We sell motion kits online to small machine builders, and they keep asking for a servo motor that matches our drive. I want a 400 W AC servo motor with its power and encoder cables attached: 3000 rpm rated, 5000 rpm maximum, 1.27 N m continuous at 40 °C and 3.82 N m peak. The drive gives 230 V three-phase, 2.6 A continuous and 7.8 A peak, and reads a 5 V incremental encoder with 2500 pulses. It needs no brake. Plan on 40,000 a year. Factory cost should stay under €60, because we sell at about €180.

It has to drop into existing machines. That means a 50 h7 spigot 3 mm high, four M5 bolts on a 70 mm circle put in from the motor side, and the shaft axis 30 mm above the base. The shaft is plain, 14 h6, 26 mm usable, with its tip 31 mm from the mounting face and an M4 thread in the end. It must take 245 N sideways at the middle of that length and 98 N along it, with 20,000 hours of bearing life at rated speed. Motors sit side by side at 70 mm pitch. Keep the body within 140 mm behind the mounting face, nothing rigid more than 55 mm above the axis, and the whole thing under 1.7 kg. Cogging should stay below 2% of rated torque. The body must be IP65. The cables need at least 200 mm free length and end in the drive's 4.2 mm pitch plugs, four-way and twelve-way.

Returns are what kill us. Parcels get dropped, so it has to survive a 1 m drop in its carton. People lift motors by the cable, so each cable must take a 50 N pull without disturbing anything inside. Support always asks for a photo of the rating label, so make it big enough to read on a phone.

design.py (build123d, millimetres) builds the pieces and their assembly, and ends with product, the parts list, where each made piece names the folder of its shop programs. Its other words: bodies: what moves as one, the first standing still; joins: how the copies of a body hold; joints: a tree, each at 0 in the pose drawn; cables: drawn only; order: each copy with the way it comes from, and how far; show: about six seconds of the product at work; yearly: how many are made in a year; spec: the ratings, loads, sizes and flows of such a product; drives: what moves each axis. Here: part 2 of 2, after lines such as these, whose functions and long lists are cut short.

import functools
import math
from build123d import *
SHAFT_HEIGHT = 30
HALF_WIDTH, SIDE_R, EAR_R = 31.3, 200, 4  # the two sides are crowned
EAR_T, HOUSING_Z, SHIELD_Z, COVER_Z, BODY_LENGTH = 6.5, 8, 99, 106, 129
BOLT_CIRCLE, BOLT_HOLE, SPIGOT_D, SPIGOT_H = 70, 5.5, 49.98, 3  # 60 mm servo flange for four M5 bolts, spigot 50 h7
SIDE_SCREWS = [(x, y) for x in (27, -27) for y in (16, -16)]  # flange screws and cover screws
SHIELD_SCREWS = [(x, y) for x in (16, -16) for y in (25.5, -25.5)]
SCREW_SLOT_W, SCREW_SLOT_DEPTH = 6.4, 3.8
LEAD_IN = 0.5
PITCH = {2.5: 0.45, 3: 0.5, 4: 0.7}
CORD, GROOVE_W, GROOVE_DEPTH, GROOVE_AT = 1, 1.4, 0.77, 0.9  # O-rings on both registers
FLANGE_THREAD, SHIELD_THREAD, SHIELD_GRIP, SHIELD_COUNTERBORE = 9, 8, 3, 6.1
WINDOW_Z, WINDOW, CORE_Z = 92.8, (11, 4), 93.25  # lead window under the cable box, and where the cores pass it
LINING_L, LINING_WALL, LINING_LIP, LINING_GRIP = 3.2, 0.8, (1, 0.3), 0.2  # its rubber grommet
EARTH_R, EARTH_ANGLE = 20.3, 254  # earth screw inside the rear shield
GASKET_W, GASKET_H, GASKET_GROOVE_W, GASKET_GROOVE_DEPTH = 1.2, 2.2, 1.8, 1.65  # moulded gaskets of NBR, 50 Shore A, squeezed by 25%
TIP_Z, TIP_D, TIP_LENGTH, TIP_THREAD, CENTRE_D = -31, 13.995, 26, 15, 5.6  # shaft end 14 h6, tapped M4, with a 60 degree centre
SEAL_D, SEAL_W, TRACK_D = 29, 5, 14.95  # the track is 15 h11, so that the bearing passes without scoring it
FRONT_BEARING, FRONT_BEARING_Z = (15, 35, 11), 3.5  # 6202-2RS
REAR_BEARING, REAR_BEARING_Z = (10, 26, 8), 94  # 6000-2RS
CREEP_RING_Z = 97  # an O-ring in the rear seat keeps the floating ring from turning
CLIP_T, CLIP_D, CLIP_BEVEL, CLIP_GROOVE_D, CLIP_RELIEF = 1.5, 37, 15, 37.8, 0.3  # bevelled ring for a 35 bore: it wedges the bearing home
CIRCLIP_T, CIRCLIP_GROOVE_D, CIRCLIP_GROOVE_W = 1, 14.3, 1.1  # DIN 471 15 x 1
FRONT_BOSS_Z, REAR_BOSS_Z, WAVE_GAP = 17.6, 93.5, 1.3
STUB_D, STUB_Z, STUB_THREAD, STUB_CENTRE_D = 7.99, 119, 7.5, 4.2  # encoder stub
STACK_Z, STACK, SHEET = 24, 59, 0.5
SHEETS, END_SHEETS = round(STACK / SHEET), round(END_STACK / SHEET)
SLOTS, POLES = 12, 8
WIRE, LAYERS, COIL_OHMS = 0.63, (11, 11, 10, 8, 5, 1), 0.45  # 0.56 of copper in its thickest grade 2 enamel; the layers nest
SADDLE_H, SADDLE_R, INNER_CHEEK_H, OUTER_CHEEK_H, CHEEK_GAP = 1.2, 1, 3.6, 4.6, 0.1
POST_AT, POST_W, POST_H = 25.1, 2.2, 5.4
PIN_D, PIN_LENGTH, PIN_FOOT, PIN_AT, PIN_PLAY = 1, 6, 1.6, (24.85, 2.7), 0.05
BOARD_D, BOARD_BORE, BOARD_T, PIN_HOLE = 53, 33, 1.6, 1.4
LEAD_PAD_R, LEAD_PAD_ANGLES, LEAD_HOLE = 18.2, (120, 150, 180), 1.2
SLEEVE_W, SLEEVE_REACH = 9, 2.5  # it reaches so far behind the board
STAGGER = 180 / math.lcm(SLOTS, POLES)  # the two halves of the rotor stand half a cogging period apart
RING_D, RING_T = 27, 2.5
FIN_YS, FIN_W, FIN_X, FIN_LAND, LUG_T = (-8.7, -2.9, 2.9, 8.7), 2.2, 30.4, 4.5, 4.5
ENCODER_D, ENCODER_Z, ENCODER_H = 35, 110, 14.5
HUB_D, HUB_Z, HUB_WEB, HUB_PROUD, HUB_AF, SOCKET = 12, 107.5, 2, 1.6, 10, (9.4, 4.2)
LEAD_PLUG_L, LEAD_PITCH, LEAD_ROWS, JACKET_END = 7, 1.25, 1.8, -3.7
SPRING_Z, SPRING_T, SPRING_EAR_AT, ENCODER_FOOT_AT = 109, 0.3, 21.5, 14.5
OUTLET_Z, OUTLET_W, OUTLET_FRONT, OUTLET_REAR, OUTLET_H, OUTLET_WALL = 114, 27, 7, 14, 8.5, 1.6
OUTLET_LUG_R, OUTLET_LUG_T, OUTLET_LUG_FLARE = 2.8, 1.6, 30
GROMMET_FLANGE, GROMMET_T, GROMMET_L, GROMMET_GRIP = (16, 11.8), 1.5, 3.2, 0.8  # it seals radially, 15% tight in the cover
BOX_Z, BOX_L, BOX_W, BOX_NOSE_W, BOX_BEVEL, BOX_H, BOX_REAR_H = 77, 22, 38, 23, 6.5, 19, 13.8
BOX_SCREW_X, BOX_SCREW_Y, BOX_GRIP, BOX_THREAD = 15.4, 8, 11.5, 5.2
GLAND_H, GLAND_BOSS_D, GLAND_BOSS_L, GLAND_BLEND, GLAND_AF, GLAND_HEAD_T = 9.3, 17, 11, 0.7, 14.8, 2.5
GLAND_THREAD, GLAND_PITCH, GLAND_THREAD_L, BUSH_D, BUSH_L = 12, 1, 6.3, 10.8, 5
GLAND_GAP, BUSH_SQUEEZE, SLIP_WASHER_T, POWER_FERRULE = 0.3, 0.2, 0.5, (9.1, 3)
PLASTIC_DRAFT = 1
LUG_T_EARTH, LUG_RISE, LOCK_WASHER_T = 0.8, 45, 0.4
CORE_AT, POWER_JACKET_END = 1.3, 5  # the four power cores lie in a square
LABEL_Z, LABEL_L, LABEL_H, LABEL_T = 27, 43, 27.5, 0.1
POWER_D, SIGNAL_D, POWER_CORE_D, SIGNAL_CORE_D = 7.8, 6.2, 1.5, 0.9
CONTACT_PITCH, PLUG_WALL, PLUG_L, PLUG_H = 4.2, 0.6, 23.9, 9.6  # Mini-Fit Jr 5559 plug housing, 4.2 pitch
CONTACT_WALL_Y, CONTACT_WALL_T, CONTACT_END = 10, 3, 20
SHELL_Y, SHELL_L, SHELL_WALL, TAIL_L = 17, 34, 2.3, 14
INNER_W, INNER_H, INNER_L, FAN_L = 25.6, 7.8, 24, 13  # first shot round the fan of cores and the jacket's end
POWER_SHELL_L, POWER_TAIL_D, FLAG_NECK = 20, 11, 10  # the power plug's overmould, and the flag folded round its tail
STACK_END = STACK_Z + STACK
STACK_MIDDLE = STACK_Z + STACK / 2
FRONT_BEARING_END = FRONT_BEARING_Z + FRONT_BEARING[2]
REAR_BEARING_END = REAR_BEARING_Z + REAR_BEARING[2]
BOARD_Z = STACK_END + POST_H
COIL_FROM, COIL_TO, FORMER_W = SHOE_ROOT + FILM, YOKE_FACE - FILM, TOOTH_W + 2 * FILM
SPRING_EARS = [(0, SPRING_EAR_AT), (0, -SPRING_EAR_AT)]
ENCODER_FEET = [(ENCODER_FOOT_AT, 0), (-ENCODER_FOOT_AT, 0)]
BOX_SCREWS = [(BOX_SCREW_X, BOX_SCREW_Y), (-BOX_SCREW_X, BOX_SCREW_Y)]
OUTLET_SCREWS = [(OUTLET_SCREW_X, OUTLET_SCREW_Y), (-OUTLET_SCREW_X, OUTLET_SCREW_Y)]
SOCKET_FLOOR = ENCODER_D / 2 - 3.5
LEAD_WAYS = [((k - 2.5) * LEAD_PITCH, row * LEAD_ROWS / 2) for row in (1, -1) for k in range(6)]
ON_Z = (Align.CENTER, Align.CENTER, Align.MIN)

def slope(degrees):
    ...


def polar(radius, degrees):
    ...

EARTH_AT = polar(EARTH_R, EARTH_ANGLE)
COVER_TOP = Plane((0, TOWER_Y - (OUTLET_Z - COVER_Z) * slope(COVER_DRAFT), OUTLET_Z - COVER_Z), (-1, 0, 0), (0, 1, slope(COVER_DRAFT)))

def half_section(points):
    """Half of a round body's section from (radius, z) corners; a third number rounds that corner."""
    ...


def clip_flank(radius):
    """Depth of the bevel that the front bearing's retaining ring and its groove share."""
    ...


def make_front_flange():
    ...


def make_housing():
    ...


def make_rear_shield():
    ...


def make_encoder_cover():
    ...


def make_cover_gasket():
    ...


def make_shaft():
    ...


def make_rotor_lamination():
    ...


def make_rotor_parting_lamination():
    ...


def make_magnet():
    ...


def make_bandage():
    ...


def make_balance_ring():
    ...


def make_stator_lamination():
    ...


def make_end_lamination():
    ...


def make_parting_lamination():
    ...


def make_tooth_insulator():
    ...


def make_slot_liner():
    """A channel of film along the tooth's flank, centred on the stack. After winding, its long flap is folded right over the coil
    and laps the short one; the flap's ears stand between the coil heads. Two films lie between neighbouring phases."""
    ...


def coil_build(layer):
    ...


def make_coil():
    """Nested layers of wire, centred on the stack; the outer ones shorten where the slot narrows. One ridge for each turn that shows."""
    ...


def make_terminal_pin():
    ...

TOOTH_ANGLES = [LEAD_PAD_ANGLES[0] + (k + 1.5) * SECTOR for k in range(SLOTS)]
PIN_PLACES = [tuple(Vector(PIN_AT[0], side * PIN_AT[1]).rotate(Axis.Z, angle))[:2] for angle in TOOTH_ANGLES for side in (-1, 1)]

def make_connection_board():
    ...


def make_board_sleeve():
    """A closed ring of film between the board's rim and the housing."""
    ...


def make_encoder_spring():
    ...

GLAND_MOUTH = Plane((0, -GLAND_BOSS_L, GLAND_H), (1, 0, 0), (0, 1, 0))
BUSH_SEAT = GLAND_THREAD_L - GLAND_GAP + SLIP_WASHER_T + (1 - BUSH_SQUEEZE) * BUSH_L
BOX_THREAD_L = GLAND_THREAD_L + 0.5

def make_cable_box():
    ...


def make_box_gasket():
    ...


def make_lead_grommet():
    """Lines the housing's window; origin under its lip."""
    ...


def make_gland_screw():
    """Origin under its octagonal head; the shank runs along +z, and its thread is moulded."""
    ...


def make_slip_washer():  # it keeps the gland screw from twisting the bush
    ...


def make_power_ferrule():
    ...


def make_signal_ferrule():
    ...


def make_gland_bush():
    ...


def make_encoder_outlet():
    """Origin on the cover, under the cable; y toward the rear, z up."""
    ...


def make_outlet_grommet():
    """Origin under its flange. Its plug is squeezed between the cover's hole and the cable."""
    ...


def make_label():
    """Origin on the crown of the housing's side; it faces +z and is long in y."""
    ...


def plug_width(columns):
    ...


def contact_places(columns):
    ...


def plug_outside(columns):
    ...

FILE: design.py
def plug_housing(columns):
    cavity = CONTACT_PITCH - 0.45
    with BuildPart() as housing:
        add(plug_outside(columns))
        # keyed cavities: every other pair has two cut corners
        with BuildSketch(Plane.XZ):
            for k, place in enumerate(contact_places(columns)):
                keyed, half = (k % columns + 1) // 2 % 2 == (k < columns), cavity / 2
                foot = [(-half, 0.8 - half), (0.8 - half, -half), (half - 0.8, -half), (half, 0.8 - half)] if keyed or k in (columns, 2 * columns - 1) else [(-half, -half), (half, -half)]
                with Locations(place):
                    Polygon(*foot, (half, half), (-half, half), align=None)
        extrude(amount=-CONTACT_WALL_Y, mode=Mode.SUBTRACT)
        for start, size in ((CONTACT_WALL_Y, 2), (CONTACT_WALL_Y + CONTACT_WALL_T, 3.3)):
            with BuildSketch(Plane.XZ.offset(-start)):
                with Locations(contact_places(columns)):
                    Rectangle(size, size)
            extrude(amount=-PLUG_L, mode=Mode.SUBTRACT)
    return housing.part


def make_power_plug():
    return plug_housing(2)


def make_encoder_plug():
    with BuildPart() as plug:
        add(plug_housing(6))
        # keying groove between two cavities of the lower row
        with BuildSketch(Plane.XZ):
            with Locations((CONTACT_PITCH, -PLUG_H / 2)):
                Rectangle(1.2, 1.2, rotation=45)
        extrude(amount=-CONTACT_WALL_Y, mode=Mode.SUBTRACT)
    return plug.part


def make_contact():
    with BuildPart() as contact:
        with Locations((0, 2.5, 0)):
            Box(1.07, CONTACT_WALL_Y - 2.5, 1.07, align=(Align.CENTER, Align.MIN, Align.CENTER))
        chamfer(faces().sort_by(Axis.Y)[0].edges(), 0.3)
        with BuildSketch():
            side = [(0.95, CONTACT_WALL_Y - 2), (1.35, CONTACT_WALL_Y), (0.95, CONTACT_WALL_Y), (0.95, CONTACT_WALL_Y + CONTACT_WALL_T),
                    (1.4, CONTACT_WALL_Y + CONTACT_WALL_T), (1.4, CONTACT_END)]
            Polygon(*side, *[(-x, y) for x, y in side[::-1]], align=None)
        extrude(amount=0.95, both=True)
        with BuildSketch(Plane.XZ.offset(-CONTACT_END)):
            Circle(POWER_CORE_D / 2)
        extrude(amount=3, mode=Mode.SUBTRACT)
    return contact.part


def cable_end():
    """The taped fan of cores behind the encoder plug, and the jacket, which both shots are moulded round; origin in the plug's rear face."""
    with BuildPart() as end:
        with BuildSketch(Plane.XZ):
            SlotOverall(plug_width(6) - 2.4, SIGNAL_D - 0.2)
        with BuildSketch(Plane.XZ.offset(-FAN_L)):
            SlotOverall(SIGNAL_D - 0.2, SIGNAL_D - 1.2)
        loft()
        with BuildSketch(Plane.XZ.offset(-FAN_L)):
            Circle(SIGNAL_D / 2)
        extrude(amount=-SHELL_L - TAIL_L)
    return end.part


def inner_outside():
    with BuildPart() as block:
        with BuildSketch():
            Rectangle(INNER_W, INNER_L, align=(Align.CENTER, Align.MIN))
            fillet(vertices().group_by(Axis.Y)[-1], 2)
        extrude(amount=INNER_H / 2, both=True)
    return block.part


def make_inner_mould():
    """First shot: it holds the cores and the jacket, and leaves the backshell an even wall; origin in the plug's rear face."""
    with BuildPart() as shot:
        add(inner_outside())
        add(cable_end(), mode=Mode.SUBTRACT)
    return shot.part


def make_power_backshell():
    """Origin in its mouth. One shot over the power plug's rear lugs and the jacket, which ends at the plug."""
    side = PLUG_H + 2 * SHELL_WALL
    with BuildPart() as shell:
        with BuildSketch():
            Rectangle(side + 0.2, POWER_SHELL_L, align=(Align.CENTER, Align.MIN))
            fillet(vertices(), 1.2)
        extrude(amount=side / 2, both=True, taper=PLASTIC_DRAFT)
        fillet([e for f in faces().filter_by(Axis.Z) for e in f.edges()], 0.8)
        with BuildSketch(Plane.XZ.offset(1 - POWER_SHELL_L)):
            Circle(POWER_TAIL_D / 2)
        extrude(amount=-TAIL_L - 1)
        with Locations((0, -SHELL_Y)):
            add(plug_outside(2), mode=Mode.SUBTRACT)
        with BuildSketch(Plane.XZ.offset(SHELL_Y - PLUG_L)):
            Circle(POWER_D / 2)
        extrude(amount=-POWER_SHELL_L - TAIL_L, mode=Mode.SUBTRACT)
    return shell.part


def make_flag_label():
    """The label's second print, folded round the power plug's tail and stuck to itself; origin in the middle of the tail."""
    root = POWER_TAIL_D / 2 + 3
    with BuildPart() as flag:
        with BuildSketch(Plane.XZ):
            Circle(POWER_TAIL_D / 2 + LABEL_T)
            Rectangle(2 * LABEL_T, root + 1, align=(Align.CENTER, Align.MIN))
            Circle(POWER_TAIL_D / 2, mode=Mode.SUBTRACT)
        extrude(amount=FLAG_NECK / 2, both=True)
        with BuildSketch(Plane.YZ):
            with Locations((0, root + LABEL_H / 2)):
                RectangleRounded(LABEL_L, LABEL_H, 1.5)
        extrude(amount=LABEL_T, both=True)
    return flag.part


def backshell_insert():
    """Plug, first shot and cable as they lie in the backshell's mould."""
    with BuildPart() as insert:
        with Locations((0, -SHELL_Y)):
            add(plug_outside(6))
        with Locations((0, PLUG_L - SHELL_Y)):
            add(inner_outside())
            add(cable_end())
    return insert.part


def make_backshell():
    """Origin in its mouth. It is moulded over the plug's rear lugs and the cable."""
    width, height, top = plug_width(6) + 2 * SHELL_WALL, PLUG_H + 2 * SHELL_WALL, PLUG_H / 2 + SHELL_WALL
    with BuildPart() as shell:
        with BuildSketch():
            Rectangle(width + 0.2, SHELL_L, align=(Align.CENTER, Align.MIN))
            fillet(vertices(), 1.2)
        extrude(amount=top, both=True, taper=PLASTIC_DRAFT)
        fillet([e for f in faces().filter_by(Axis.Z) for e in f.edges()], 0.8)
        # slotted strain relief
        with BuildSketch(Plane.XZ.offset(1 - SHELL_L)):
            Circle(5.9)
        extrude(amount=-TAIL_L - 1, taper=4)
        with BuildSketch(Plane.XY.offset(1.2)) as slots:
            with Locations([(0, SHELL_L + TAIL_L - 2.2 - 3.4 * k) for k in range(3)]):
                Rectangle(12, 1.4)
        extrude(amount=5, taper=-2, mode=Mode.SUBTRACT)
        extrude(mirror(slots.sketch, Plane.XY, mode=Mode.PRIVATE), 5, dir=(0, 0, -1), taper=-2, mode=Mode.SUBTRACT)
        add(backshell_insert(), mode=Mode.SUBTRACT)
        # grip ribs, pin marks and panel
        with BuildSketch(Plane.XY.offset(top)):
            with Locations([(0, SHELL_L - 3.6 - 3.9 * k) for k in range(4)]):
                SlotOverall(24, 1.6)
        extrude(amount=0.6, taper=15)
        with BuildSketch(Plane.XY.offset(top)):
            with Locations((0, 9)):
                RectangleRounded(24, 9, 1)
        extrude(amount=-0.3, mode=Mode.SUBTRACT)
        with Locations([(x, SHELL_L - 9.45, top) for x in (8.4, -8.4)]):
            Hole(0.7, 0.8)
    return shell.part


# ---- Bought parts ----------------------------------------------------------------------------------
def make_cap_screw(size, length):
    head, key = {2.5: (4.5, 2), 3: (5.5, 2.5)}[size]
    with BuildPart() as screw:
        r, tip = size / 2, 0.12 * size
        revolve(half_section([(0, -length), (r - tip, -length), (r, tip - length), (r, 0), (head / 2, 0), (head / 2, 0.9 * size),
                              (head / 2 - 0.09 * size, size), (0, size)]), Axis.Z)
        with BuildSketch(Plane.XY.offset(size)):
            RegularPolygon(key / 2, 6, major_radius=False)
        extrude(amount=-0.55 * size, mode=Mode.SUBTRACT)
    return screw.part


def make_pan_screw(size, length):
    head, height = {2.5: (5, 2.1), 3: (5.6, 2.4)}[size]
    with BuildPart() as screw:
        r, tip = size / 2, 0.12 * size
        revolve(half_section([(0, -length), (r - tip, -length), (r, tip - length), (r, 0), (head / 2, 0), (head / 2, height, 0.55 * height), (0, height)]), Axis.Z)
        with BuildSketch(Plane.XY.offset(height)):
            Rectangle(size, 0.22 * size)
            Rectangle(0.22 * size, size)
        extrude(amount=-0.55 * height, mode=Mode.SUBTRACT)
    return screw.part


def make_button_screw():
    """M2.5 x 6."""
    with BuildPart() as screw:
        revolve(half_section([(0, -6), (0.95, -6), (1.25, -5.7), (1.25, 0), (2.35, 0), (2.35, 0.25), (1.8, 1, 2), (0.95, 1.4), (0, 1.4)]), Axis.Z)
        with BuildSketch(Plane.XY.offset(1.4)):
            RegularPolygon(1.5 / 2, 6, major_radius=False)
        extrude(amount=-0.9, mode=Mode.SUBTRACT)
    return screw.part


def make_lock_washer():
    with BuildPart() as washer:
        Cylinder(3, LOCK_WASHER_T, align=ON_Z)
        Hole(1.6)
    return washer.part


def make_bearing_ring(sizes, outer):
    bore, outside, width = sizes
    split_at = (bore + 0.32 * (outside - bore)) / 2
    small, large = (split_at + 0.2, outside / 2) if outer else (bore / 2, split_at)
    with BuildPart() as ring:
        with BuildSketch(Plane.XZ):
            with Locations((small, 0)):
                Rectangle(large - small, width, align=Align.MIN)
            chamfer(vertices().group_by(Axis.X)[-1 if outer else 0], 0.3)
            # the row of balls is drawn with the outer ring and runs in the inner one's raceway
            with Locations(((bore + outside) / 4, width / 2)):
                Circle(0.15 * (outside - bore) + (0 if outer else 0.03), mode=Mode.ADD if outer else Mode.SUBTRACT)
        revolve(axis=Axis.Z)
    return ring.part


def make_shaft_seal():
    """Origin in its outer face. Case, groove with four stops, sprung lip."""
    outer, shaft = SEAL_D / 2, TRACK_D / 2
    with BuildPart() as seal:
        revolve(half_section([(outer - 0.3, 0), (outer + 0.04, 0.4), (outer + 0.04, SEAL_W - 0.6), (outer - 0.5, SEAL_W), (shaft + 0.4, SEAL_W),
                              (shaft + 1, 2.8), (shaft - 0.04, 1.4), (shaft - 0.04, 1), (shaft + 0.9, 0.5), (shaft + 1.5, 0.5), (shaft + 1.7, 0.1),
                              (10.5, 0.1, 0.3), (10.5, 2.6, 0.4), (13.1, 2.6, 0.4), (13.3, 0)]), Axis.Z)
        with Locations((0, 0, 1.7)):
            with PolarLocations(11.9, 4, start_angle=62):
                Box(3, 1.6, 1, align=ON_Z)
    return seal.part


def make_retaining_ring():
    with BuildPart() as ring:
        with BuildSketch():
            Circle(CLIP_D / 2)
            with Locations((0, 0.6)):
                Circle(15.7, mode=Mode.SUBTRACT)
            with Locations((4.6, 14.8), (-4.6, 14.8)):
                Circle(2.2)
                Circle(1, mode=Mode.SUBTRACT)
            with Locations((0, 17)):
                Rectangle(5, 8, mode=Mode.SUBTRACT)
        extrude(amount=CLIP_T)
        bevel = [(r, clip_flank(r) - FRONT_BEARING_END) for r in (CLIP_D / 2 - 2, CLIP_D / 2 + 1)]
        revolve(half_section([*bevel, (bevel[1][0], bevel[0][1])]), Axis.Z, mode=Mode.SUBTRACT)
    return ring.part


def make_circlip():
    with BuildPart() as ring:
        with BuildSketch():
            with Locations((0, -0.5)):
                Circle(8.85)
            with Locations((2.3, 8.7), (-2.3, 8.7)):
                Circle(1.7)
                Circle(0.85, mode=Mode.SUBTRACT)
            Circle(CIRCLIP_GROOVE_D / 2, mode=Mode.SUBTRACT)
            with Locations((0, 8)):
                Rectangle(1.6, 6, mode=Mode.SUBTRACT)
        extrude(amount=CIRCLIP_T)
    return ring.part


def make_wave_washer():
    rise, angles = (WAVE_GAP + 0.2 - 0.3) / 2, range(0, 360, 15)
    rims = [Edge.make_spline([Vector(*polar(r, a), rise * (1 + math.cos(math.radians(3 * a)))) for a in angles], periodic=True) for r in (10.2, 12.8)]
    with BuildPart() as washer:
        extrude(Face.make_surface_from_curves(*rims), 0.3, dir=(0, 0, 1))
    return washer.part


def make_o_ring(bore):
    with BuildPart() as ring:
        Torus((bore + CORD) / 2, CORD / 2)
    return ring.part


def make_encoder_body():
    """Origin in its front face. A cup with a bearing boss, two tapped feet, an optical head and a keyed socket."""
    r, bore, foot = ENCODER_D / 2, HUB_D / 2 + 0.03, ENCODER_Z - SPRING_Z - SPRING_T
    with BuildPart() as body:
        revolve(half_section([(bore, 0), (r, 0), (r, ENCODER_H - 1.6), (r - 1.2, ENCODER_H - 1.6), (r - 1.2, 2), (9, 2), (9, 7), (bore, 7)]), Axis.Z)
        with Locations([(x, y, -foot) for x, y in ENCODER_FEET]):
            Cylinder(2.6, 6.5, align=ON_Z)
            Cylinder(1.25, 5.5, align=ON_Z, mode=Mode.SUBTRACT)
        with Locations((0, -13, 2)):
            Box(6, 6, 5, align=ON_Z)
        with Locations((0, SOCKET_FLOOR + 0.6, OUTLET_Z - ENCODER_Z)):
            Box(SOCKET[0] + 2, 3.6, SOCKET[1] + 1.6)
        with Locations((0, SOCKET_FLOOR + 3, OUTLET_Z - ENCODER_Z)):
            Box(SOCKET[0], 6, SOCKET[1], mode=Mode.SUBTRACT)
        with Locations((2.5, SOCKET_FLOOR + 3, OUTLET_Z - ENCODER_Z + SOCKET[1] / 2)):
            Box(1.2, 6, 1, mode=Mode.SUBTRACT)
    return body.part


def make_encoder_board():
    with BuildPart() as board:
        with BuildSketch():
            Circle(ENCODER_D / 2)
            Circle(HUB_D / 2 + 0.5, mode=Mode.SUBTRACT)
        extrude(amount=1.6)
        with Locations((0, -12, -1.2), (11, 4, -1.2), (-11, 4, -1.2)):  # receiver, processor and line driver
            Box(5, 5, 1.2, align=ON_Z)
    return board.part


def make_encoder_hub():
    """Origin in its front face. Hollow hub with the code disc; its end stands proud, with two flats square to the index."""
    r, web, end, disc = HUB_D / 2, STUB_Z - HUB_Z, ENCODER_Z + ENCODER_H + HUB_PROUD - HUB_Z, ENCODER_Z + 9.5 - HUB_Z
    with BuildPart() as hub:
        revolve(half_section([(4.5, 0), (r, 0), (r, disc - 1.5), (8.5, disc - 1.5), (8.5, disc), (14.5, disc), (14.5, disc + 1), (r, disc + 1), (r, end),
                              (3.1, end), (3.1, web + HUB_WEB), (1.7, web + HUB_WEB), (1.7, web), (4, web), (4, LEAD_IN)]), Axis.Z)
        with Locations([(side * (HUB_AF / 2 + 1), 0, end) for side in (1, -1)]):
            Box(2, HUB_D, 2 * HUB_PROUD + 1, mode=Mode.SUBTRACT)
    return hub.part


def make_lead_plug():
    """Twelve-way plug of the encoder lead, keyed and tight across its width; it goes in along -y."""
    with BuildPart() as plug:
        Box(SOCKET[0] + 0.05, LEAD_PLUG_L, SOCKET[1], align=(Align.CENTER, Align.MIN, Align.CENTER))
        chamfer(faces().sort_by(Axis.Y)[0].edges(), 0.3)
        with Locations((2.5, 3, SOCKET[1] / 2)):
            Box(1, 5, 0.8)
        with BuildSketch(Plane.XZ.offset(-LEAD_PLUG_L)):
            with Locations(LEAD_WAYS):
                Rectangle(1, 1)
        extrude(amount=2, mode=Mode.SUBTRACT)
    return plug.part


LUG_BARREL = Plane((0, -3.6, 0.4), (1, 0, 0), (0, -1, slope(LUG_RISE)))


def make_earth_lug():
    """Angled ring terminal."""
    with BuildPart() as lug:
        with BuildSketch():
            Circle(2.75)
            Rectangle(2.8, 4, align=(Align.CENTER, Align.MAX))
            Circle(1.6, mode=Mode.SUBTRACT)
        extrude(amount=LUG_T_EARTH)
        with BuildSketch(LUG_BARREL):
            Rectangle(2.6, 0.8)
        extrude(amount=2)
        with BuildSketch(LUG_BARREL.offset(1.8)):
            Circle(1.4)
        extrude(amount=4)
        with BuildSketch(LUG_BARREL.offset(2.8)):
            Circle(POWER_CORE_D / 2)
        extrude(amount=3, mode=Mode.SUBTRACT)
    return lug.part


# ---- Places ----------------------------------------------------------------------------------------
MOTOR = Plane((0, 0, SHAFT_HEIGHT), (-1, 0, 0), (0, 1, 0)).location
BOX = Pos(0, BOX_Z, 2 * SHAFT_HEIGHT)
GLAND = BOX * GLAND_MOUTH.location
OUTLET = MOTOR * Pos(0, 0, COVER_Z) * COVER_TOP.location
POWER_PLUG = Location((10, -60.5, PLUG_H / 2 + SHELL_WALL), (0, 0, 73))
ENCODER_PLUG = Location((-55.5, -97.5, PLUG_H / 2 + SHELL_WALL), (0, 0, 71))
LABEL = Plane((HALF_WIDTH, LABEL_Z + LABEL_L / 2, SHAFT_HEIGHT), (0, 0, -1), (1, 0, 0)).location
FLIP = Rot(180, 0, 0)
EARTH = MOTOR * Location((*EARTH_AT, SHIELD_Z), (0, 0, EARTH_ANGLE)) * FLIP
SOCKET_TURN = 180  # the encoder's socket faces down, half a turn of slack away from the outlet
FRONT_LEVELS, MIDDLE_LEVELS, REAR_LEVELS = range(END_SHEETS), range(END_SHEETS, SHEETS - END_SHEETS), range(SHEETS - END_SHEETS, SHEETS - 1)
PACK_SHEETS = SHEETS // 2


def at(z, x=0, y=0, turn=0):
    """A place on the motor, z behind the mounting face."""
    return MOTOR * Location((x, y, z), (0, 0, turn))


PACKS = [at(STACK_Z, turn=-STAGGER / 2), at(STACK_END, turn=STAGGER / 2) * FLIP]  # the rotor's halves, each from its outer end
POLE_PLACES = [pack * Rot(0, 0, pole * 360 / POLES) for pack in PACKS for pole in range(POLES)]

if __name__ == "__main__":
    stator_lamination, rotor_lamination, magnet, ring = make_stator_lamination(), make_rotor_lamination(), make_magnet(), make_balance_ring()
    insulator, liner, coil, pin, contact = make_tooth_insulator(), make_slot_liner(), make_coil(), make_terminal_pin(), make_contact()
    flange_screw, rear_screw, box_screw = make_cap_screw(3, 12), make_cap_screw(3, 10), make_cap_screw(2.5, 16)
    pan_screw, short_screw, button_screw = make_pan_screw(2.5, 6), make_pan_screw(2.5, 4), make_button_screw()
    end_lamination, parting_lamination, rotor_parting = make_end_lamination(), make_parting_lamination(), make_rotor_parting_lamination()
    assembly = Compound(children=[
        at(HOUSING_Z) * make_housing(),  # Housing-1
        at(0) * make_front_flange(),  # Front flange-1
        at(SHIELD_Z) * make_rear_shield(),  # Rear shield-1
        at(COVER_Z) * make_encoder_cover(),  # Encoder cover-1
        at(COVER_Z - GASKET_GROOVE_DEPTH) * make_cover_gasket(),  # Cover gasket-1
        at(HOUSING_Z + GROOVE_AT + GROOVE_W / 2) * make_o_ring(53),  # Front O-ring-1
        at(SHIELD_Z - GROOVE_AT - GROOVE_W / 2) * make_o_ring(52),  # Rear O-ring-1
        *[at(SCREW_SLOT_DEPTH, x, y) * FLIP * flange_screw for x, y in SIDE_SCREWS],  # Flange screw
        *[at(SHIELD_Z + SHIELD_GRIP, x, y) * rear_screw for x, y in SHIELD_SCREWS],  # Shield screw
        *[at(COVER_Z + LUG_T, x, y) * rear_screw for x, y in SIDE_SCREWS],  # Cover screw
        LABEL * make_label(),  # Label-1
        at(0) * make_shaft(),  # Shaft-1
        *[pack * Pos(0, 0, k * SHEET) * rotor_lamination for pack in PACKS for k in range(PACK_SHEETS - 1)],  # Rotor lamination
        *[pack * Pos(0, 0, STACK / 2 - SHEET) * rotor_parting for pack in PACKS],  # Rotor parting lamination
        *[place * magnet for place in POLE_PLACES],  # Magnet
        at(STACK_MIDDLE) * make_bandage(),  # Bandage-1
        *[at(z) * ring for z in (STACK_Z - RING_T, STACK_END)],  # Balance ring
        at(-SPIGOT_H) * make_shaft_seal(),  # Shaft seal-1
        at(FRONT_BEARING_Z) * make_bearing_ring(FRONT_BEARING, True),  # Front bearing outer-1
        at(FRONT_BEARING_Z) * make_bearing_ring(FRONT_BEARING, False),  # Front bearing inner-1
        at(FRONT_BEARING_END) * make_retaining_ring(),  # Retaining ring-1
        at(FRONT_BEARING_Z - CIRCLIP_T) * make_circlip(),  # Circlip-1
        at(REAR_BEARING_Z) * make_bearing_ring(REAR_BEARING, True),  # Rear bearing outer-1
        at(REAR_BEARING_Z) * make_bearing_ring(REAR_BEARING, False),  # Rear bearing inner-1
        at(CREEP_RING_Z) * make_o_ring(REAR_BEARING[1]),  # Bearing O-ring-1
        at(REAR_BEARING_END - 0.1) * make_wave_washer(),  # Wave washer-1
        *[at(STACK_Z + k * SHEET, turn=a) * stator_lamination for a in TOOTH_ANGLES for k in MIDDLE_LEVELS],  # Stator lamination
        *[at(STACK_Z + k * SHEET, turn=a) * end_lamination for a in TOOTH_ANGLES for k in (*FRONT_LEVELS, *REAR_LEVELS)],  # End lamination
        *[at(STACK_END - SHEET, turn=a) * parting_lamination for a in TOOTH_ANGLES],  # Parting lamination
        *[place * insulator for a in TOOTH_ANGLES for place in (at(STACK_Z, turn=a) * FLIP, at(STACK_END, turn=a))],  # Tooth insulator
        *[at(STACK_MIDDLE, turn=a) * Rot(flip, 0, 0) * liner for a in TOOTH_ANGLES for flip in (180, 0)],  # Slot liner
        *[at(STACK_MIDDLE, turn=a) * coil for a in TOOTH_ANGLES],  # Coil
        *[at(STACK_END + PIN_FOOT, x, y) * pin for x, y in PIN_PLACES],  # Terminal pin
        at(BOARD_Z) * make_connection_board(),  # Connection board-1
        at(BOARD_Z + BOARD_T + SLEEVE_REACH - SLEEVE_W) * make_board_sleeve(),  # Board sleeve-1
        at(ENCODER_Z, turn=SOCKET_TURN) * make_encoder_body(),  # Encoder body-1
        at(ENCODER_Z + ENCODER_H - 1.6, turn=SOCKET_TURN) * make_encoder_board(),  # Encoder board-1
        at(HUB_Z) * make_encoder_hub(),  # Encoder hub-1
        at(STUB_Z + HUB_WEB) * make_cap_screw(3, 8),  # Hub screw-1
        at(SPRING_Z) * make_encoder_spring(),  # Encoder spring-1
        *[at(SPRING_Z, x, y) * FLIP * short_screw for x, y in ENCODER_FEET],  # Encoder screw
        *[at(SPRING_Z + SPRING_T, x, y) * pan_screw for x, y in SPRING_EARS],  # Spring screw
        at(OUTLET_Z, 0, -SOCKET_FLOOR, SOCKET_TURN) * make_lead_plug(),  # Lead plug-1
        OUTLET * make_outlet_grommet(),  # Outlet grommet-1
        OUTLET * Pos(0, 0, GROMMET_T) * make_signal_ferrule(),  # Signal ferrule-1
        OUTLET * make_encoder_outlet(),  # Encoder outlet-1
        *[OUTLET * Pos(x, y, OUTLET_LUG_T) * button_screw for x, y in OUTLET_SCREWS],  # Outlet screw
        Pos(0, WINDOW_Z, 2 * SHAFT_HEIGHT) * make_lead_grommet(),  # Lead grommet-1
        EARTH * make_earth_lug(),  # Earth lug-1
        EARTH * Pos(0, 0, LUG_T_EARTH) * make_lock_washer(),  # Lock washer-1
        EARTH * Pos(0, 0, LUG_T_EARTH + LOCK_WASHER_T) * make_pan_screw(3, 6),  # Earth screw-1
        BOX * Pos(0, BOX_L / 2, GASKET_GROOVE_DEPTH - GASKET_H) * make_box_gasket(),  # Box gasket-1
        BOX * make_cable_box(),  # Cable box-1
        *[BOX * Pos(x, y, BOX_GRIP) * box_screw for x, y in BOX_SCREWS],  # Box screw
        GLAND * Pos(0, 0, BUSH_SEAT) * make_power_ferrule(),  # Power ferrule-1
        GLAND * Pos(0, 0, BUSH_SEAT - (1 - BUSH_SQUEEZE / 2) * BUSH_L) * make_gland_bush(),  # Gland bush-1
        GLAND * Pos(0, 0, GLAND_THREAD_L - GLAND_GAP) * make_slip_washer(),  # Slip washer-1
        GLAND * Pos(0, 0, -GLAND_GAP) * make_gland_screw(),  # Gland screw-1
        POWER_PLUG * make_power_plug(),  # Power plug-1
        *[POWER_PLUG * Pos(x, 0, z) * contact for x, z in contact_places(2)],  # Power contact
        POWER_PLUG * Pos(0, SHELL_Y) * make_power_backshell(),  # Power backshell-1
        POWER_PLUG * Pos(0, SHELL_Y + POWER_SHELL_L + TAIL_L / 2) * make_flag_label(),  # Flag label-1
        ENCODER_PLUG * make_encoder_plug(),  # Encoder plug-1
        *[ENCODER_PLUG * Pos(x, 0, z) * contact for x, z in contact_places(6)],  # Signal contact
        ENCODER_PLUG * Pos(0, PLUG_L) * make_inner_mould(),  # Inner mould-1
        ENCODER_PLUG * Pos(0, SHELL_Y) * make_backshell(),  # Backshell-1
    ])


# ---- The product -----------------------------------------------------------------------------------
def copies(name, count, first=1):
    return [f"{name}-{k}" for k in range(first, first + count)]


def way(place, direction):
    """A direction of a piece's own frame, in the product's."""
    return [round(v, 4) for v in (place * Pos(*direction)).position - place.position]


def stop(place, point, direction):
    """A point that a cable passes, and its heading there."""
    return ["stator", [round(v, 3) for v in (place * Pos(*point)).position], way(place, Vector(direction).normalized())]


def run(first, points, last):
    """A free run of cable through points on the way; at each it heads along the arc through the one before, itself and the one after."""
    chain = [Vector(first[1]), *map(Vector, points), Vector(last[1])]
    return [stop(Location(), b, (b - a).normalized() * (c - b).length + (c - b).normalized() * (b - a).length) for a, b, c in zip(chain, chain[1:], chain[2:])]


def round_axis(radius, angle, z, sense, dive=0):
    """A point of a core that runs round the motor's axis."""
    return stop(at(z, turn=angle), (radius, 0, 0), (0, sense, dive))


def put(names, direction=None, travel=0):
    names = [names] if isinstance(names, str) else names
    return {"put": names, "from": direction, "travel": travel} if direction else {"put": names}


def made(folder, material, finish, **more):
    return {"folder": folder, "material": material, "finish": finish, **more}


def bought(name, material, finish, grams, **more):
    return {"bought": name, "material": material, "finish": finish, "grams": grams, **more}


def thread(male, size, start, end, pitch=None):
    return {"male": male, "d": size, "pitch": pitch or PITCH[size], "from": list(start), "to": list(end)}


def stacked(sheets, direction):
    return [put(sheets[0]), *[put(sheet, direction, 2) for sheet in sheets[1:]]]


FRONT, REAR, UP, DOWN = [0, -1, 0], [0, 1, 0], [0, 0, 1], [0, 0, -1]
ROTOR_PACKS = [[*copies("Rotor lamination", PACK_SHEETS - 1, 1 + k * (PACK_SHEETS - 1)), f"Rotor parting lamination-{k + 1}"] for k in range(len(PACKS))]
ROTOR_SHEETS = [name for pack in ROTOR_PACKS for name in pack]
TOOTH_SHEETS = []
for k in range(SLOTS):
    ends = copies("End lamination", 2 * END_SHEETS - 1, 1 + k * (2 * END_SHEETS - 1))
    TOOTH_SHEETS.append([*ends[:END_SHEETS], *copies("Stator lamination", len(MIDDLE_LEVELS), 1 + k * len(MIDDLE_LEVELS)),
                         *ends[END_SHEETS:], f"Parting lamination-{k + 1}"])
MAGNETS = copies("Magnet", len(POLE_PLACES))
GREY, GREY_PLASTIC = "#55585a paint", "#505356 plastic"
ENCODER = "optical encoder 35 mm, 2500 pulses with index, wire-saving commutation, 5 V 0.15 A line driver, hollow shaft 8 with spanner flats"

joins = [
    *[[a, b, "press"] for sheets in (*ROTOR_PACKS, *TOOTH_SHEETS) for a, b in zip(sheets, sheets[1:])],  # interlocked in the die
    *[[name, "Shaft-1", "press"] for name in (*ROTOR_SHEETS, "Balance ring-1", "Balance ring-2", "Front bearing inner-1", "Rear bearing inner-1")],
    *[[name, f"Balance ring-{k // POLES + 1}", "glue"] for k, name in enumerate(MAGNETS)],
    *[[TOOTH_SHEETS[k - 1][SHEETS // 2], TOOTH_SHEETS[k][SHEETS // 2], "weld"] for k in range(SLOTS)],
    *[["Bandage-1", name, "glue"] for name in MAGNETS],
    *[[f"Terminal pin-{k}", "Connection board-1", "solder"] for k in range(1, 2 * SLOTS + 1)],
    ["Board sleeve-1", "Connection board-1", "glue"],
    ["Shaft seal-1", "Front flange-1", "press"], ["Lead grommet-1", "Housing-1", "press"], ["Outlet grommet-1", "Encoder cover-1", "press"],
    ["Front bearing outer-1", "Front flange-1", "glue"],  # retaining compound
    ["Retaining ring-1", "Front flange-1", "snap"], ["Circlip-1", "Shaft-1", "snap"],
    ["Label-1", "Housing-1", "glue"],
    ["Power backshell-1", "Power plug-1", "overmould"], ["Flag label-1", "Power backshell-1", "glue"],
    ["Inner mould-1", "Encoder plug-1", "overmould"], ["Backshell-1", "Encoder plug-1", "overmould"], ["Backshell-1", "Inner mould-1", "overmould"],
    ["Lead plug-1", "Encoder body-1", "press"],  # it is plugged in, and held by its contacts and a friction lock
    *[[name, "Power plug-1", "snap"] for name in copies("Power contact", 4)],
    *[[name, "Encoder plug-1", "snap"] for name in copies("Signal contact", 12)],
]
# The pins are set in epoxy. The stator is dipped in varnish with its board and sleeve on, which bonds liners, insulators and coils.
# The housing is shrunk over all sheets of all teeth, wet with retaining compound
teeth = []

for k, (angle, sheets) in enumerate(zip(TOOTH_ANGLES, TOOTH_SHEETS)):
    (front, rear), liners, pins = (copies(name, 2, 2 * k + 1) for name in ("Tooth insulator", "Slot liner", "Terminal pin"))
    joins += [[sheets[END_SHEETS], "Housing-1", "glue"], [front, sheets[0], "glue"], [rear, sheets[-1], "glue"], [f"Coil-{k + 1}", rear, "glue"],
              *[[name, f"Coil-{k + 1}", "glue"] for name in liners], *[[name, rear, "glue"] for name in pins]]
    teeth += [{"group": f"tooth {k + 1}", "steps": [
        *stacked(sheets, REAR), put(front, FRONT, 4), put(rear, REAR, 4), put(pins, REAR, 6),
        *[put(name, way(at(0, turn=angle), (0, side, 0)), 8) for name, side in zip(liners, (-1, 1))],
        {"put": [f"Coil-{k + 1}"], "in_place": "wound"}]},
        put(f"@tooth {k + 1}", REAR if k else None, STACK + 16)]

# All screws but the earth screw have a thread-locking patch, which the joins don't list
order = [
    put("Housing-1"),
    # the teeth are drawn onto a mandrel by a collet that sizes the ring to 55 within 0.01, and are welded there
    {"group": "wound stator", "steps": [*teeth, put("Connection board-1", REAR, 6), put("Board sleeve-1", REAR, 12)]},
    put("@wound stator", FRONT, 86),  # into the housing at 180 C, which is then 0.12 clear
    # The power cable comes with its ferrule crimped on, and goes into the box from the front. Its four cores drop through the window
    # as the box goes down; the phases are then soldered to the board through the housing's open end.
    put("Lead grommet-1", UP, 6),
    {"group": "power outlet", "steps": [put("Cable box-1"), put("Power ferrule-1", FRONT, 16), put("Gland bush-1", FRONT, 14),
                                        put("Slip washer-1", FRONT, 10), put("Gland screw-1", FRONT, 10), put("Box gasket-1", DOWN, 5)]},
    put("@power outlet", UP, 15), put(copies("Box screw", 2), UP, 22),
    {"group": "drive end", "steps": [
        put("Front flange-1"), put(["Front bearing outer-1", "Front bearing inner-1"], REAR, 16), put("Retaining ring-1", REAR, 5),
        put("Front O-ring-1", REAR, 10),
        {"group": "rotor", "steps": [
            put("Shaft-1"), put("Balance ring-1", REAR, 101),
            {"group": "front pack", "steps": stacked(ROTOR_PACKS[0], REAR)}, put("@front pack", REAR, 98),
            {"group": "rear pack", "steps": stacked(ROTOR_PACKS[1], FRONT)}, put("@rear pack", REAR, 69), put("Balance ring-2", REAR, 42),
            # each row of magnets is laid against its balance ring; 1 mm stays free between the rows for the scatter of the stack
            *[put(name, way(place, (1, 0, 0)), 6) for name, place in zip(MAGNETS, POLE_PLACES)],
            # once the bandage is cured, a pulse fixture with two staggered heads magnetises both rows, north and south in turn
            {"put": ["Bandage-1"], "in_place": "wound"}, put(["Rear bearing outer-1", "Rear bearing inner-1"], REAR, 28)]},
        put("@rotor", REAR, 52), put("Circlip-1", FRONT, 38)]},
    put("@drive end", FRONT, 116), put(copies("Flange screw", 4), FRONT, 18),
    # the earth core is long enough for its lug to be screwed on while the shield lies beside the housing
    {"group": "rear end", "steps": [put("Rear shield-1"), put("Wave washer-1", FRONT, 12), put("Bearing O-ring-1", FRONT, 7), put("Rear O-ring-1", FRONT, 7),
                                    put("Earth lug-1", FRONT, 8), put("Lock washer-1", FRONT, 8), put("Earth screw-1", FRONT, 12)]},
    put("@rear end", REAR, 28), put(copies("Shield screw", 4), REAR, 18),
    put("Shaft seal-1", FRONT, 36), put("Cover gasket-1", REAR, 22),
    # With the rotor held by direct current, a hollow key on the hub's flats turns it to the index and holds it while the hub screw
    # is tightened through the key; the spring's slots trim what is left.
    {"group": "encoder", "steps": [put(["Encoder body-1", "Encoder board-1", "Encoder hub-1"]), put("Encoder spring-1", FRONT, 4), put(copies("Encoder screw", 2), FRONT, 6)]},
    put("@encoder", REAR, 14), put("Hub screw-1", REAR, 15), put(copies("Spring screw", 2), REAR, 24),
    # The encoder cable comes with outlet, ferrule and grommet on it, and its plug passes the cover's hole. It is plugged in by hand
    # while the cover hangs beside the motor on 70 mm of cores, which then lie half round the encoder.
    {"group": "cover", "steps": [put("Encoder cover-1"), *[put(name, way(OUTLET, (0, 0, 1)), 11) for name in ("Outlet grommet-1", "Signal ferrule-1", "Encoder outlet-1")],
                                 put(copies("Outlet screw", 2), way(OUTLET, (0, 0, 1)), 14)]},
    put("Lead plug-1", DOWN, 12), put("@cover", REAR, 24), put(copies("Cover screw", 4), REAR, 30),
    put("Power plug-1", UP, 15), put(copies("Power contact", 4), way(POWER_PLUG, (0, 1, 0)), PLUG_L),
    put("Power backshell-1", way(POWER_PLUG, (0, 1, 0)), POWER_SHELL_L),  # moulded in place
    # both shots are moulded in place round the loaded plug
    {"group": "encoder connector", "steps": [put("Encoder plug-1"), put(copies("Signal contact", 12), way(ENCODER_PLUG, (0, 1, 0)), PLUG_L),
                                             put("Inner mould-1", way(ENCODER_PLUG, (0, 1, 0)), 5), put("Backshell-1", way(ENCODER_PLUG, (0, 1, 0)), SHELL_L)]},
    put("@encoder connector", UP, 15),
    put("Label-1", [1, 0, 0], 5),
    put("Flag label-1", way(POWER_PLUG, (0, 1, 0)), 20),
]

# Supply rails, all from the servo drive in its cabinet, which has the fuses, the overload model and safe torque off:
#   U, V, W   up to 230 V three-phase, 200 Hz at 3000 rpm, 2.6 A rated, 7.8 A peak. Power plug 1 to 3 (9 A contacts), orange cable
#             (AWG 20), whose cores run unbroken to the connection board, four coils in series a phase, star point on the board.
#   PE        power plug 4, green-yellow core, the longest and slackest, ring lug on bare metal inside the rear shield.
#             Shield, housing, flange and cover are screwed together on masked faces.
#   +5 V, 0 V 0.15 A for the encoder. Encoder plug, two contacts each, green cable, lead plug. A, B and Z return in it as three
#             pairs to the drive's encoder input. One way carries the screen and one is spare.
# There is no brake, fan or temperature sensor.
gland_exit, power_entry = stop(GLAND, (0, 0, -GLAND_HEAD_T), (0, 0, -1)), stop(POWER_PLUG, (0, SHELL_Y + POWER_SHELL_L + TAIL_L, 0), (0, -1, 0))
outlet_exit, signal_entry = stop(OUTLET, (0, 0, OUTLET_H), (0, 0, 1)), stop(ENCODER_PLUG, (0, SHELL_Y + SHELL_L + TAIL_L, 0), (0, -1, 0))
POWER_RUN = [(-10, 34, 69), (-45, 22, 60), (-75, 28, 48), (-102, 30, 36), (-118, 8, 21), (-107, -17, 12), (-77, -35.5, 7)]
SIGNAL_RUN = [(-19, 91, 88), (-36, 54, 84), (-74, 22, 70), (-116, 5, 55), (-150, 3, 42), (-180, -23, 25), (-159, -58, 15)]
cables = [
    {"d": POWER_D, "finish": "#e8672f plastic", "through": [
        stop(BOX, (0, POWER_JACKET_END, GLAND_H), (0, -1, 0)), gland_exit, *run(gland_exit, POWER_RUN, power_entry), power_entry,
        stop(POWER_PLUG, (0, PLUG_L, 0), (0, -1, 0))]},
    {"d": SIGNAL_D, "finish": "#3fae54 plastic", "through": [
        stop(OUTLET, (0, 0, JACKET_END), (0, 0, 1)), outlet_exit, *run(outlet_exit, SIGNAL_RUN, signal_entry), signal_entry,
        stop(ENCODER_PLUG, (0, PLUG_L + FAN_L, 0), (0, -1, 0))]},
]
# The four power cores go side by side through the window. The phases turn one way to their pads
power_cores = [[stop(BOX, (x * CORE_AT, POWER_JACKET_END, GLAND_H + z * CORE_AT), (0, 1, 0)),
                stop(at(CORE_Z), (-lane * (POWER_CORE_D + 0.2), SHAFT_HEIGHT + 1, 0), (0, -1, 0)),
                stop(at(CORE_Z), (-lane * (POWER_CORE_D + 0.2), SHAFT_HEIGHT - LINING_L, 0), (0, -1, 0))]
               for x, z, lane in ((-1, 1, -0.5), (1, 1, 0.5), (1, -1, 1.5), (-1, -1, -1.5))]
for core, pad, lane, colour in zip(power_cores, LEAD_PAD_ANGLES, (None, 21, 22.8), ("brown", "black", "grey")):
    arc = [round_axis(lane, angle, CORE_Z, 1) for angle in range(118, pad - 25, 30)]
    cables.append({"d": POWER_CORE_D, "finish": f"{colour} plastic", "through": [*core, *arc, round_axis(LEAD_PAD_R, pad, BOARD_Z + BOARD_T + 0.5, 1, -0.6)]})
# the earth core turns the other way, and runs half round the motor to its lug
cables.append({"d": POWER_CORE_D, "finish": "#b5c42a plastic", "through": [
    *power_cores[3], *[round_axis(22.5, angle, CORE_Z, -1) for angle in range(60, -31, -30)],
    *[stop(EARTH * LUG_BARREL.location, (0, 0, depth), (0, 0, -1)) for depth in (5.8, 2.8)]]})
# cores from the jackets to the crimp contacts
for x, z in contact_places(2):
    cables.append({"d": POWER_CORE_D, "finish": "black plastic", "through": [
        stop(POWER_PLUG, (0.9 * x, PLUG_L, 0.9 * z), (0, -1, 0)), stop(POWER_PLUG, (x, CONTACT_END, z), (0, -1, 0))]})
for x, z in contact_places(6):
    cables.append({"d": SIGNAL_CORE_D, "finish": "grey plastic", "through": [
        stop(ENCODER_PLUG, (0.2 * x, PLUG_L + FAN_L, 0.3 * z), (0, -1, 0)), stop(ENCODER_PLUG, (x, PLUG_L, z), (0, -1, 0)),
        stop(ENCODER_PLUG, (x, CONTACT_END, z), (0, -1, 0))]})
# the encoder's cores come out of the jacket under the grommet, and lie in two rows of six between encoder and cover
for x, z in LEAD_WAYS:
    lane, level = ENCODER_D / 2 + 1.6 + math.copysign(0.5, z), OUTLET_Z + 1.5 + 0.8 * x
    cables.append({"d": SIGNAL_CORE_D, "finish": "grey plastic", "through": [
        *[stop(OUTLET, (-z, 0.6 * x, depth), (0, 0, -1)) for depth in (0, JACKET_END)],
        round_axis(lane + 1.2, 70, level, -1), *[round_axis(lane, angle, level, -1) for angle in (35, 0, -35)],
        stop(at(OUTLET_Z + z), (9.2, -21, 0), (-0.2, -1, 0)), stop(at(OUTLET_Z + z), (x + 3.2, -SOCKET_FLOOR - LEAD_PLUG_L - 3.2, 0), (-1, 0, 0)),
        *[stop(at(OUTLET_Z), (x, depth - SOCKET_FLOOR - LEAD_PLUG_L, z), (0, 1, 0)) for depth in (0, 2)]]})
# both ends of each coil run to its terminal pins
for angle in TOOTH_ANGLES:
    for side in (1, -1):
        head = at(STACK_END, turn=angle)
        cables.append({"d": WIRE, "finish": "copper", "through": [
            stop(head, (COIL_TO - 2.5, side, SADDLE_H + coil_build(len(LAYERS) - 2)), (1, 0.4 * side, 0.7)),
            stop(head, (PIN_AT[0] - PIN_D / 2, side * PIN_AT[1], (OUTER_CHEEK_H + POST_H) / 2), (1, 0.6 * side, 0))]})

product = {
    "name": "AC servo motor 400 W with cables",
    "yearly": 40000,
    "pieces": {
        "Housing": made("housing", "aluminium 6063-T6", GREY),
        "Front flange": made("front_flange", "aluminium A380", "aluminium"),
        "Rear shield": made("rear_shield", "aluminium A380", GREY),
        "Encoder cover": made("encoder_cover", "aluminium A380", GREY),
        "Cover gasket": made("cover_gasket", "rubber NBR", "black rubber"),
        "Label": made("label", "PET", "#e4e6e6 plastic"),
        "Flag label": made("flag_label", "PET", "#e4e6e6 plastic"),
        "Shaft": made("shaft", "steel C45", "steel"),
        "Rotor lamination": made("rotor_lamination", "electrical steel M400-50A", "steel"),
        "Rotor parting lamination": made("rotor_parting_lamination", "electrical steel M400-50A", "steel"),
        "Balance ring": made("balance_ring", "brass C360", "brass"),
        "Stator lamination": made("stator_lamination", "electrical steel M400-50A", "steel"),
        "End lamination": made("end_lamination", "electrical steel M400-50A", "steel"),
        "Parting lamination": made("parting_lamination", "electrical steel M400-50A", "steel"),
        "Tooth insulator": made("tooth_insulator", "PBT-GF30 V0", "#e6dcc0 plastic"),
        # the winding line cuts and creases the liners from bought film
        "Slot liner": bought("creased slot liner, polyester film 0.2, class B, 59 long, with phase flap", "PET", "#f2f0e6 plastic", 0.39),
        "Connection board": made("connection_board", "FR4", "green plastic"),
        "Board sleeve": made("board_sleeve", "PET", "#f2f0e6 plastic"),
        "Encoder spring": made("encoder_spring", "stainless spring steel 301", "stainless steel", flexible=True),  # a torque arm: it lies flat, without preload
        "Outlet grommet": made("outlet_grommet", "rubber NBR", "black rubber"),
        "Encoder outlet": made("encoder_outlet", "PA6-GF30", GREY_PLASTIC),
        "Lead grommet": made("lead_grommet", "rubber NBR", "black rubber"),
        "Box gasket": made("box_gasket", "rubber NBR", "black rubber"),
        "Cable box": made("cable_box", "PA6-GF30 V0", GREY_PLASTIC,
                          threads=[thread(False, GLAND_THREAD, GLAND_MOUTH.origin, GLAND_MOUTH.offset(BOX_THREAD_L).origin, GLAND_PITCH)]),
        "Gland screw": made("gland_screw", "PA6-GF30", "#303032 plastic", threads=[thread(True, GLAND_THREAD, (0, 0, 0), (0, 0, GLAND_THREAD_L), GLAND_PITCH)]),
        "Inner mould": made("inner_mould", "TPU", "#d8d8d0 plastic"),
        "Backshell": made("backshell", "TPU", "#2a2a2c plastic"),
        "Power backshell": made("power_backshell", "TPU", "#2a2a2c plastic"),
        "Coil": bought(f"enamelled copper wire 0.56 grade 2, 6.5 m, wound on the tooth: {sum(LAYERS)} turns, {COIL_OHMS} ohm", "copper", "copper", 14.4),
        "Magnet": bought("NdFeB N45SH arc magnet R11.9 x R14.9 x 40 deg x 29, parallel oriented, unmagnetised, nickel plated", "NdFeB", "nickel", 6.1),
        "Bandage": bought("resin glass banding tape 0.1 x 10, two layers", "glass fibre", "#d9cf9a plastic", 2),
        "Terminal pin": bought("tinned brass terminal pin 1 x 6", "brass", "tin", 0.05),
        "Front bearing outer": {"bought": "BEARING 6202", "grams": 33},
        "Front bearing inner": {"bought": "BEARING 6202", "grams": 12},
        "Rear bearing outer": {"bought": "BEARING 6000", "grams": 14},
        "Rear bearing inner": {"bought": "BEARING 6000", "grams": 5},
        "Circlip": bought("DIN 471 retaining ring 15 x 1", "spring steel", "blackened steel", 0.7, flexible=True),
        "Retaining ring": bought("bevelled internal retaining ring 35 x 1.5, 15 deg", "spring steel", "blackened steel", 3.5, flexible=True),
        "Wave washer": bought("bearing preload wave washer 25.6 x 20.4 x 0.3, free height 2.1, 40 N at 1.3", "spring steel", "blackened steel", 0.45, flexible=True),
        "Shaft seal": bought("radial shaft seal 15 x 29 x 5 NBR with garter spring", "rubber NBR", "black rubber", 5),
        "Front O-ring": {"bought": "ORING 53x1", "material": "rubber NBR"},
        "Rear O-ring": {"bought": "ORING 52x1", "material": "rubber NBR"},
        "Bearing O-ring": {"bought": "ORING 26x1", "material": "rubber NBR"},
        "Slip washer": bought("gland slip washer 10.5 x 8 x 0.5", "stainless steel", "stainless steel", 0.15),
        "Power ferrule": bought("hexagon crimp ferrule for a 7.8 jacket, 3 long", "brass", "nickel", 0.6),
        "Signal ferrule": bought("hexagon crimp ferrule for a 6.2 jacket, 5 long", "brass", "nickel", 1),
        "Gland bush": bought("gland sealing bush 10.8 x 7.8 x 5 NBR", "rubber NBR", "black rubber", 0.3),
        "Encoder body": bought(ENCODER, "aluminium", "black plastic", 14,
                               threads=[thread(False, 2.5, (x, y, SPRING_Z + SPRING_T - ENCODER_Z), (x, y, 4.8)) for x, y in ENCODER_FEET]),
        "Encoder board": bought(ENCODER, "FR4", "green plastic", 4),
        "Encoder hub": bought(ENCODER, "stainless steel", "steel", 10),
        "Lead plug": bought("keyed crimp plug 2 x 6, 1.25 pitch, 1 A", "PA6", "white plastic", 0.4),
        "Earth lug": bought("angled ring terminal M3, 0.75 mm2", "copper", "tin", 0.35),
        "Lock washer": bought("DIN 6798 A serrated lock washer 3.2 x 6 x 0.4", "spring steel", "zinc steel", 0.05),
        "Power plug": bought("Mini-Fit plug housing 2 x 2, 4.2 pitch, 600 V", "PA6", "#e4e6ec plastic", 1.1),
        "Encoder plug": bought("Mini-Fit plug housing 2 x 6, 4.2 pitch", "PA6", "#eeeef0 plastic", 2.9),
        "Power contact": bought("Mini-Fit male crimp contact 9 A, AWG 18 to 24", "brass", "brass", 0.15, flexible=True),
        "Signal contact": bought("Mini-Fit male crimp contact, AWG 22 to 28", "brass", "brass", 0.15, flexible=True),
        "Flange screw": {"bought": "ISO4762 M3x12", "finish": "blackened steel"},
        "Shield screw": {"bought": "ISO4762 M3x10", "finish": "blackened steel"},
        "Cover screw": {"bought": "ISO4762 M3x10", "finish": "blackened steel"},
        "Hub screw": {"bought": "ISO4762 M3x8"},
        "Box screw": {"bought": "ISO4762 M2.5x16", "finish": "blackened steel"},
        "Encoder screw": {"bought": "ISO7045 M2.5x4"},
        "Spring screw": {"bought": "ISO7045 M2.5x6"},
        "Outlet screw": {"bought": "ISO7380 M2.5x6", "finish": "blackened steel"},
        "Earth screw": {"bought": "ISO7045 M3x6"},
    },
    "bodies": {
        "stator": ["Housing-1"],
        "rotor": ["Shaft-1", "Circlip-1", *ROTOR_SHEETS, *MAGNETS, "Bandage-1", "Balance ring-1", "Balance ring-2", "Front bearing inner-1",
                  "Rear bearing inner-1", "Encoder hub-1", "Hub screw-1"],
    },
    "joins": joins,
    "joints": [{"name": "shaft", "type": "hinge", "on": "stator", "moves": "rotor", "at": [0, 0, SHAFT_HEIGHT], "axis": FRONT}],
    "drives": [{"joint": "shaft", "by": ["Coil-1", "Magnet-1"], "rated": 1.27, "peak": 3.82, "speed": 5000 * 6, "brake": False}],
    "cables": cables,
    "order": order,
    "show": [{"move": {"shaft": 90}, "seconds": 0.8}, {"move": {"shaft": -90}, "seconds": 1}, {"move": {"shaft": 1080}, "seconds": 2.7, "steady": True},
             {"move": {"shaft": 0}, "seconds": 1.5}],
    "spec": {
        "grams": 1650, "volts": 230, "watts": 400, "ip": 65,
        "mates": [["Front flange-1", "PCD 70"], ["Shaft-1", "M4"]],
        "loads": [{"joint": "shaft", "newton_metres": 3.82},
                  {"on": "Shaft-1", "newtons": 245, "way": [0, 0, -1], "at": [0, TIP_Z + TIP_LENGTH / 2, SHAFT_HEIGHT]},
                  {"on": "Shaft-1", "newtons": 98, "way": REAR, "at": [0, TIP_Z, SHAFT_HEIGHT]}],
    },
}
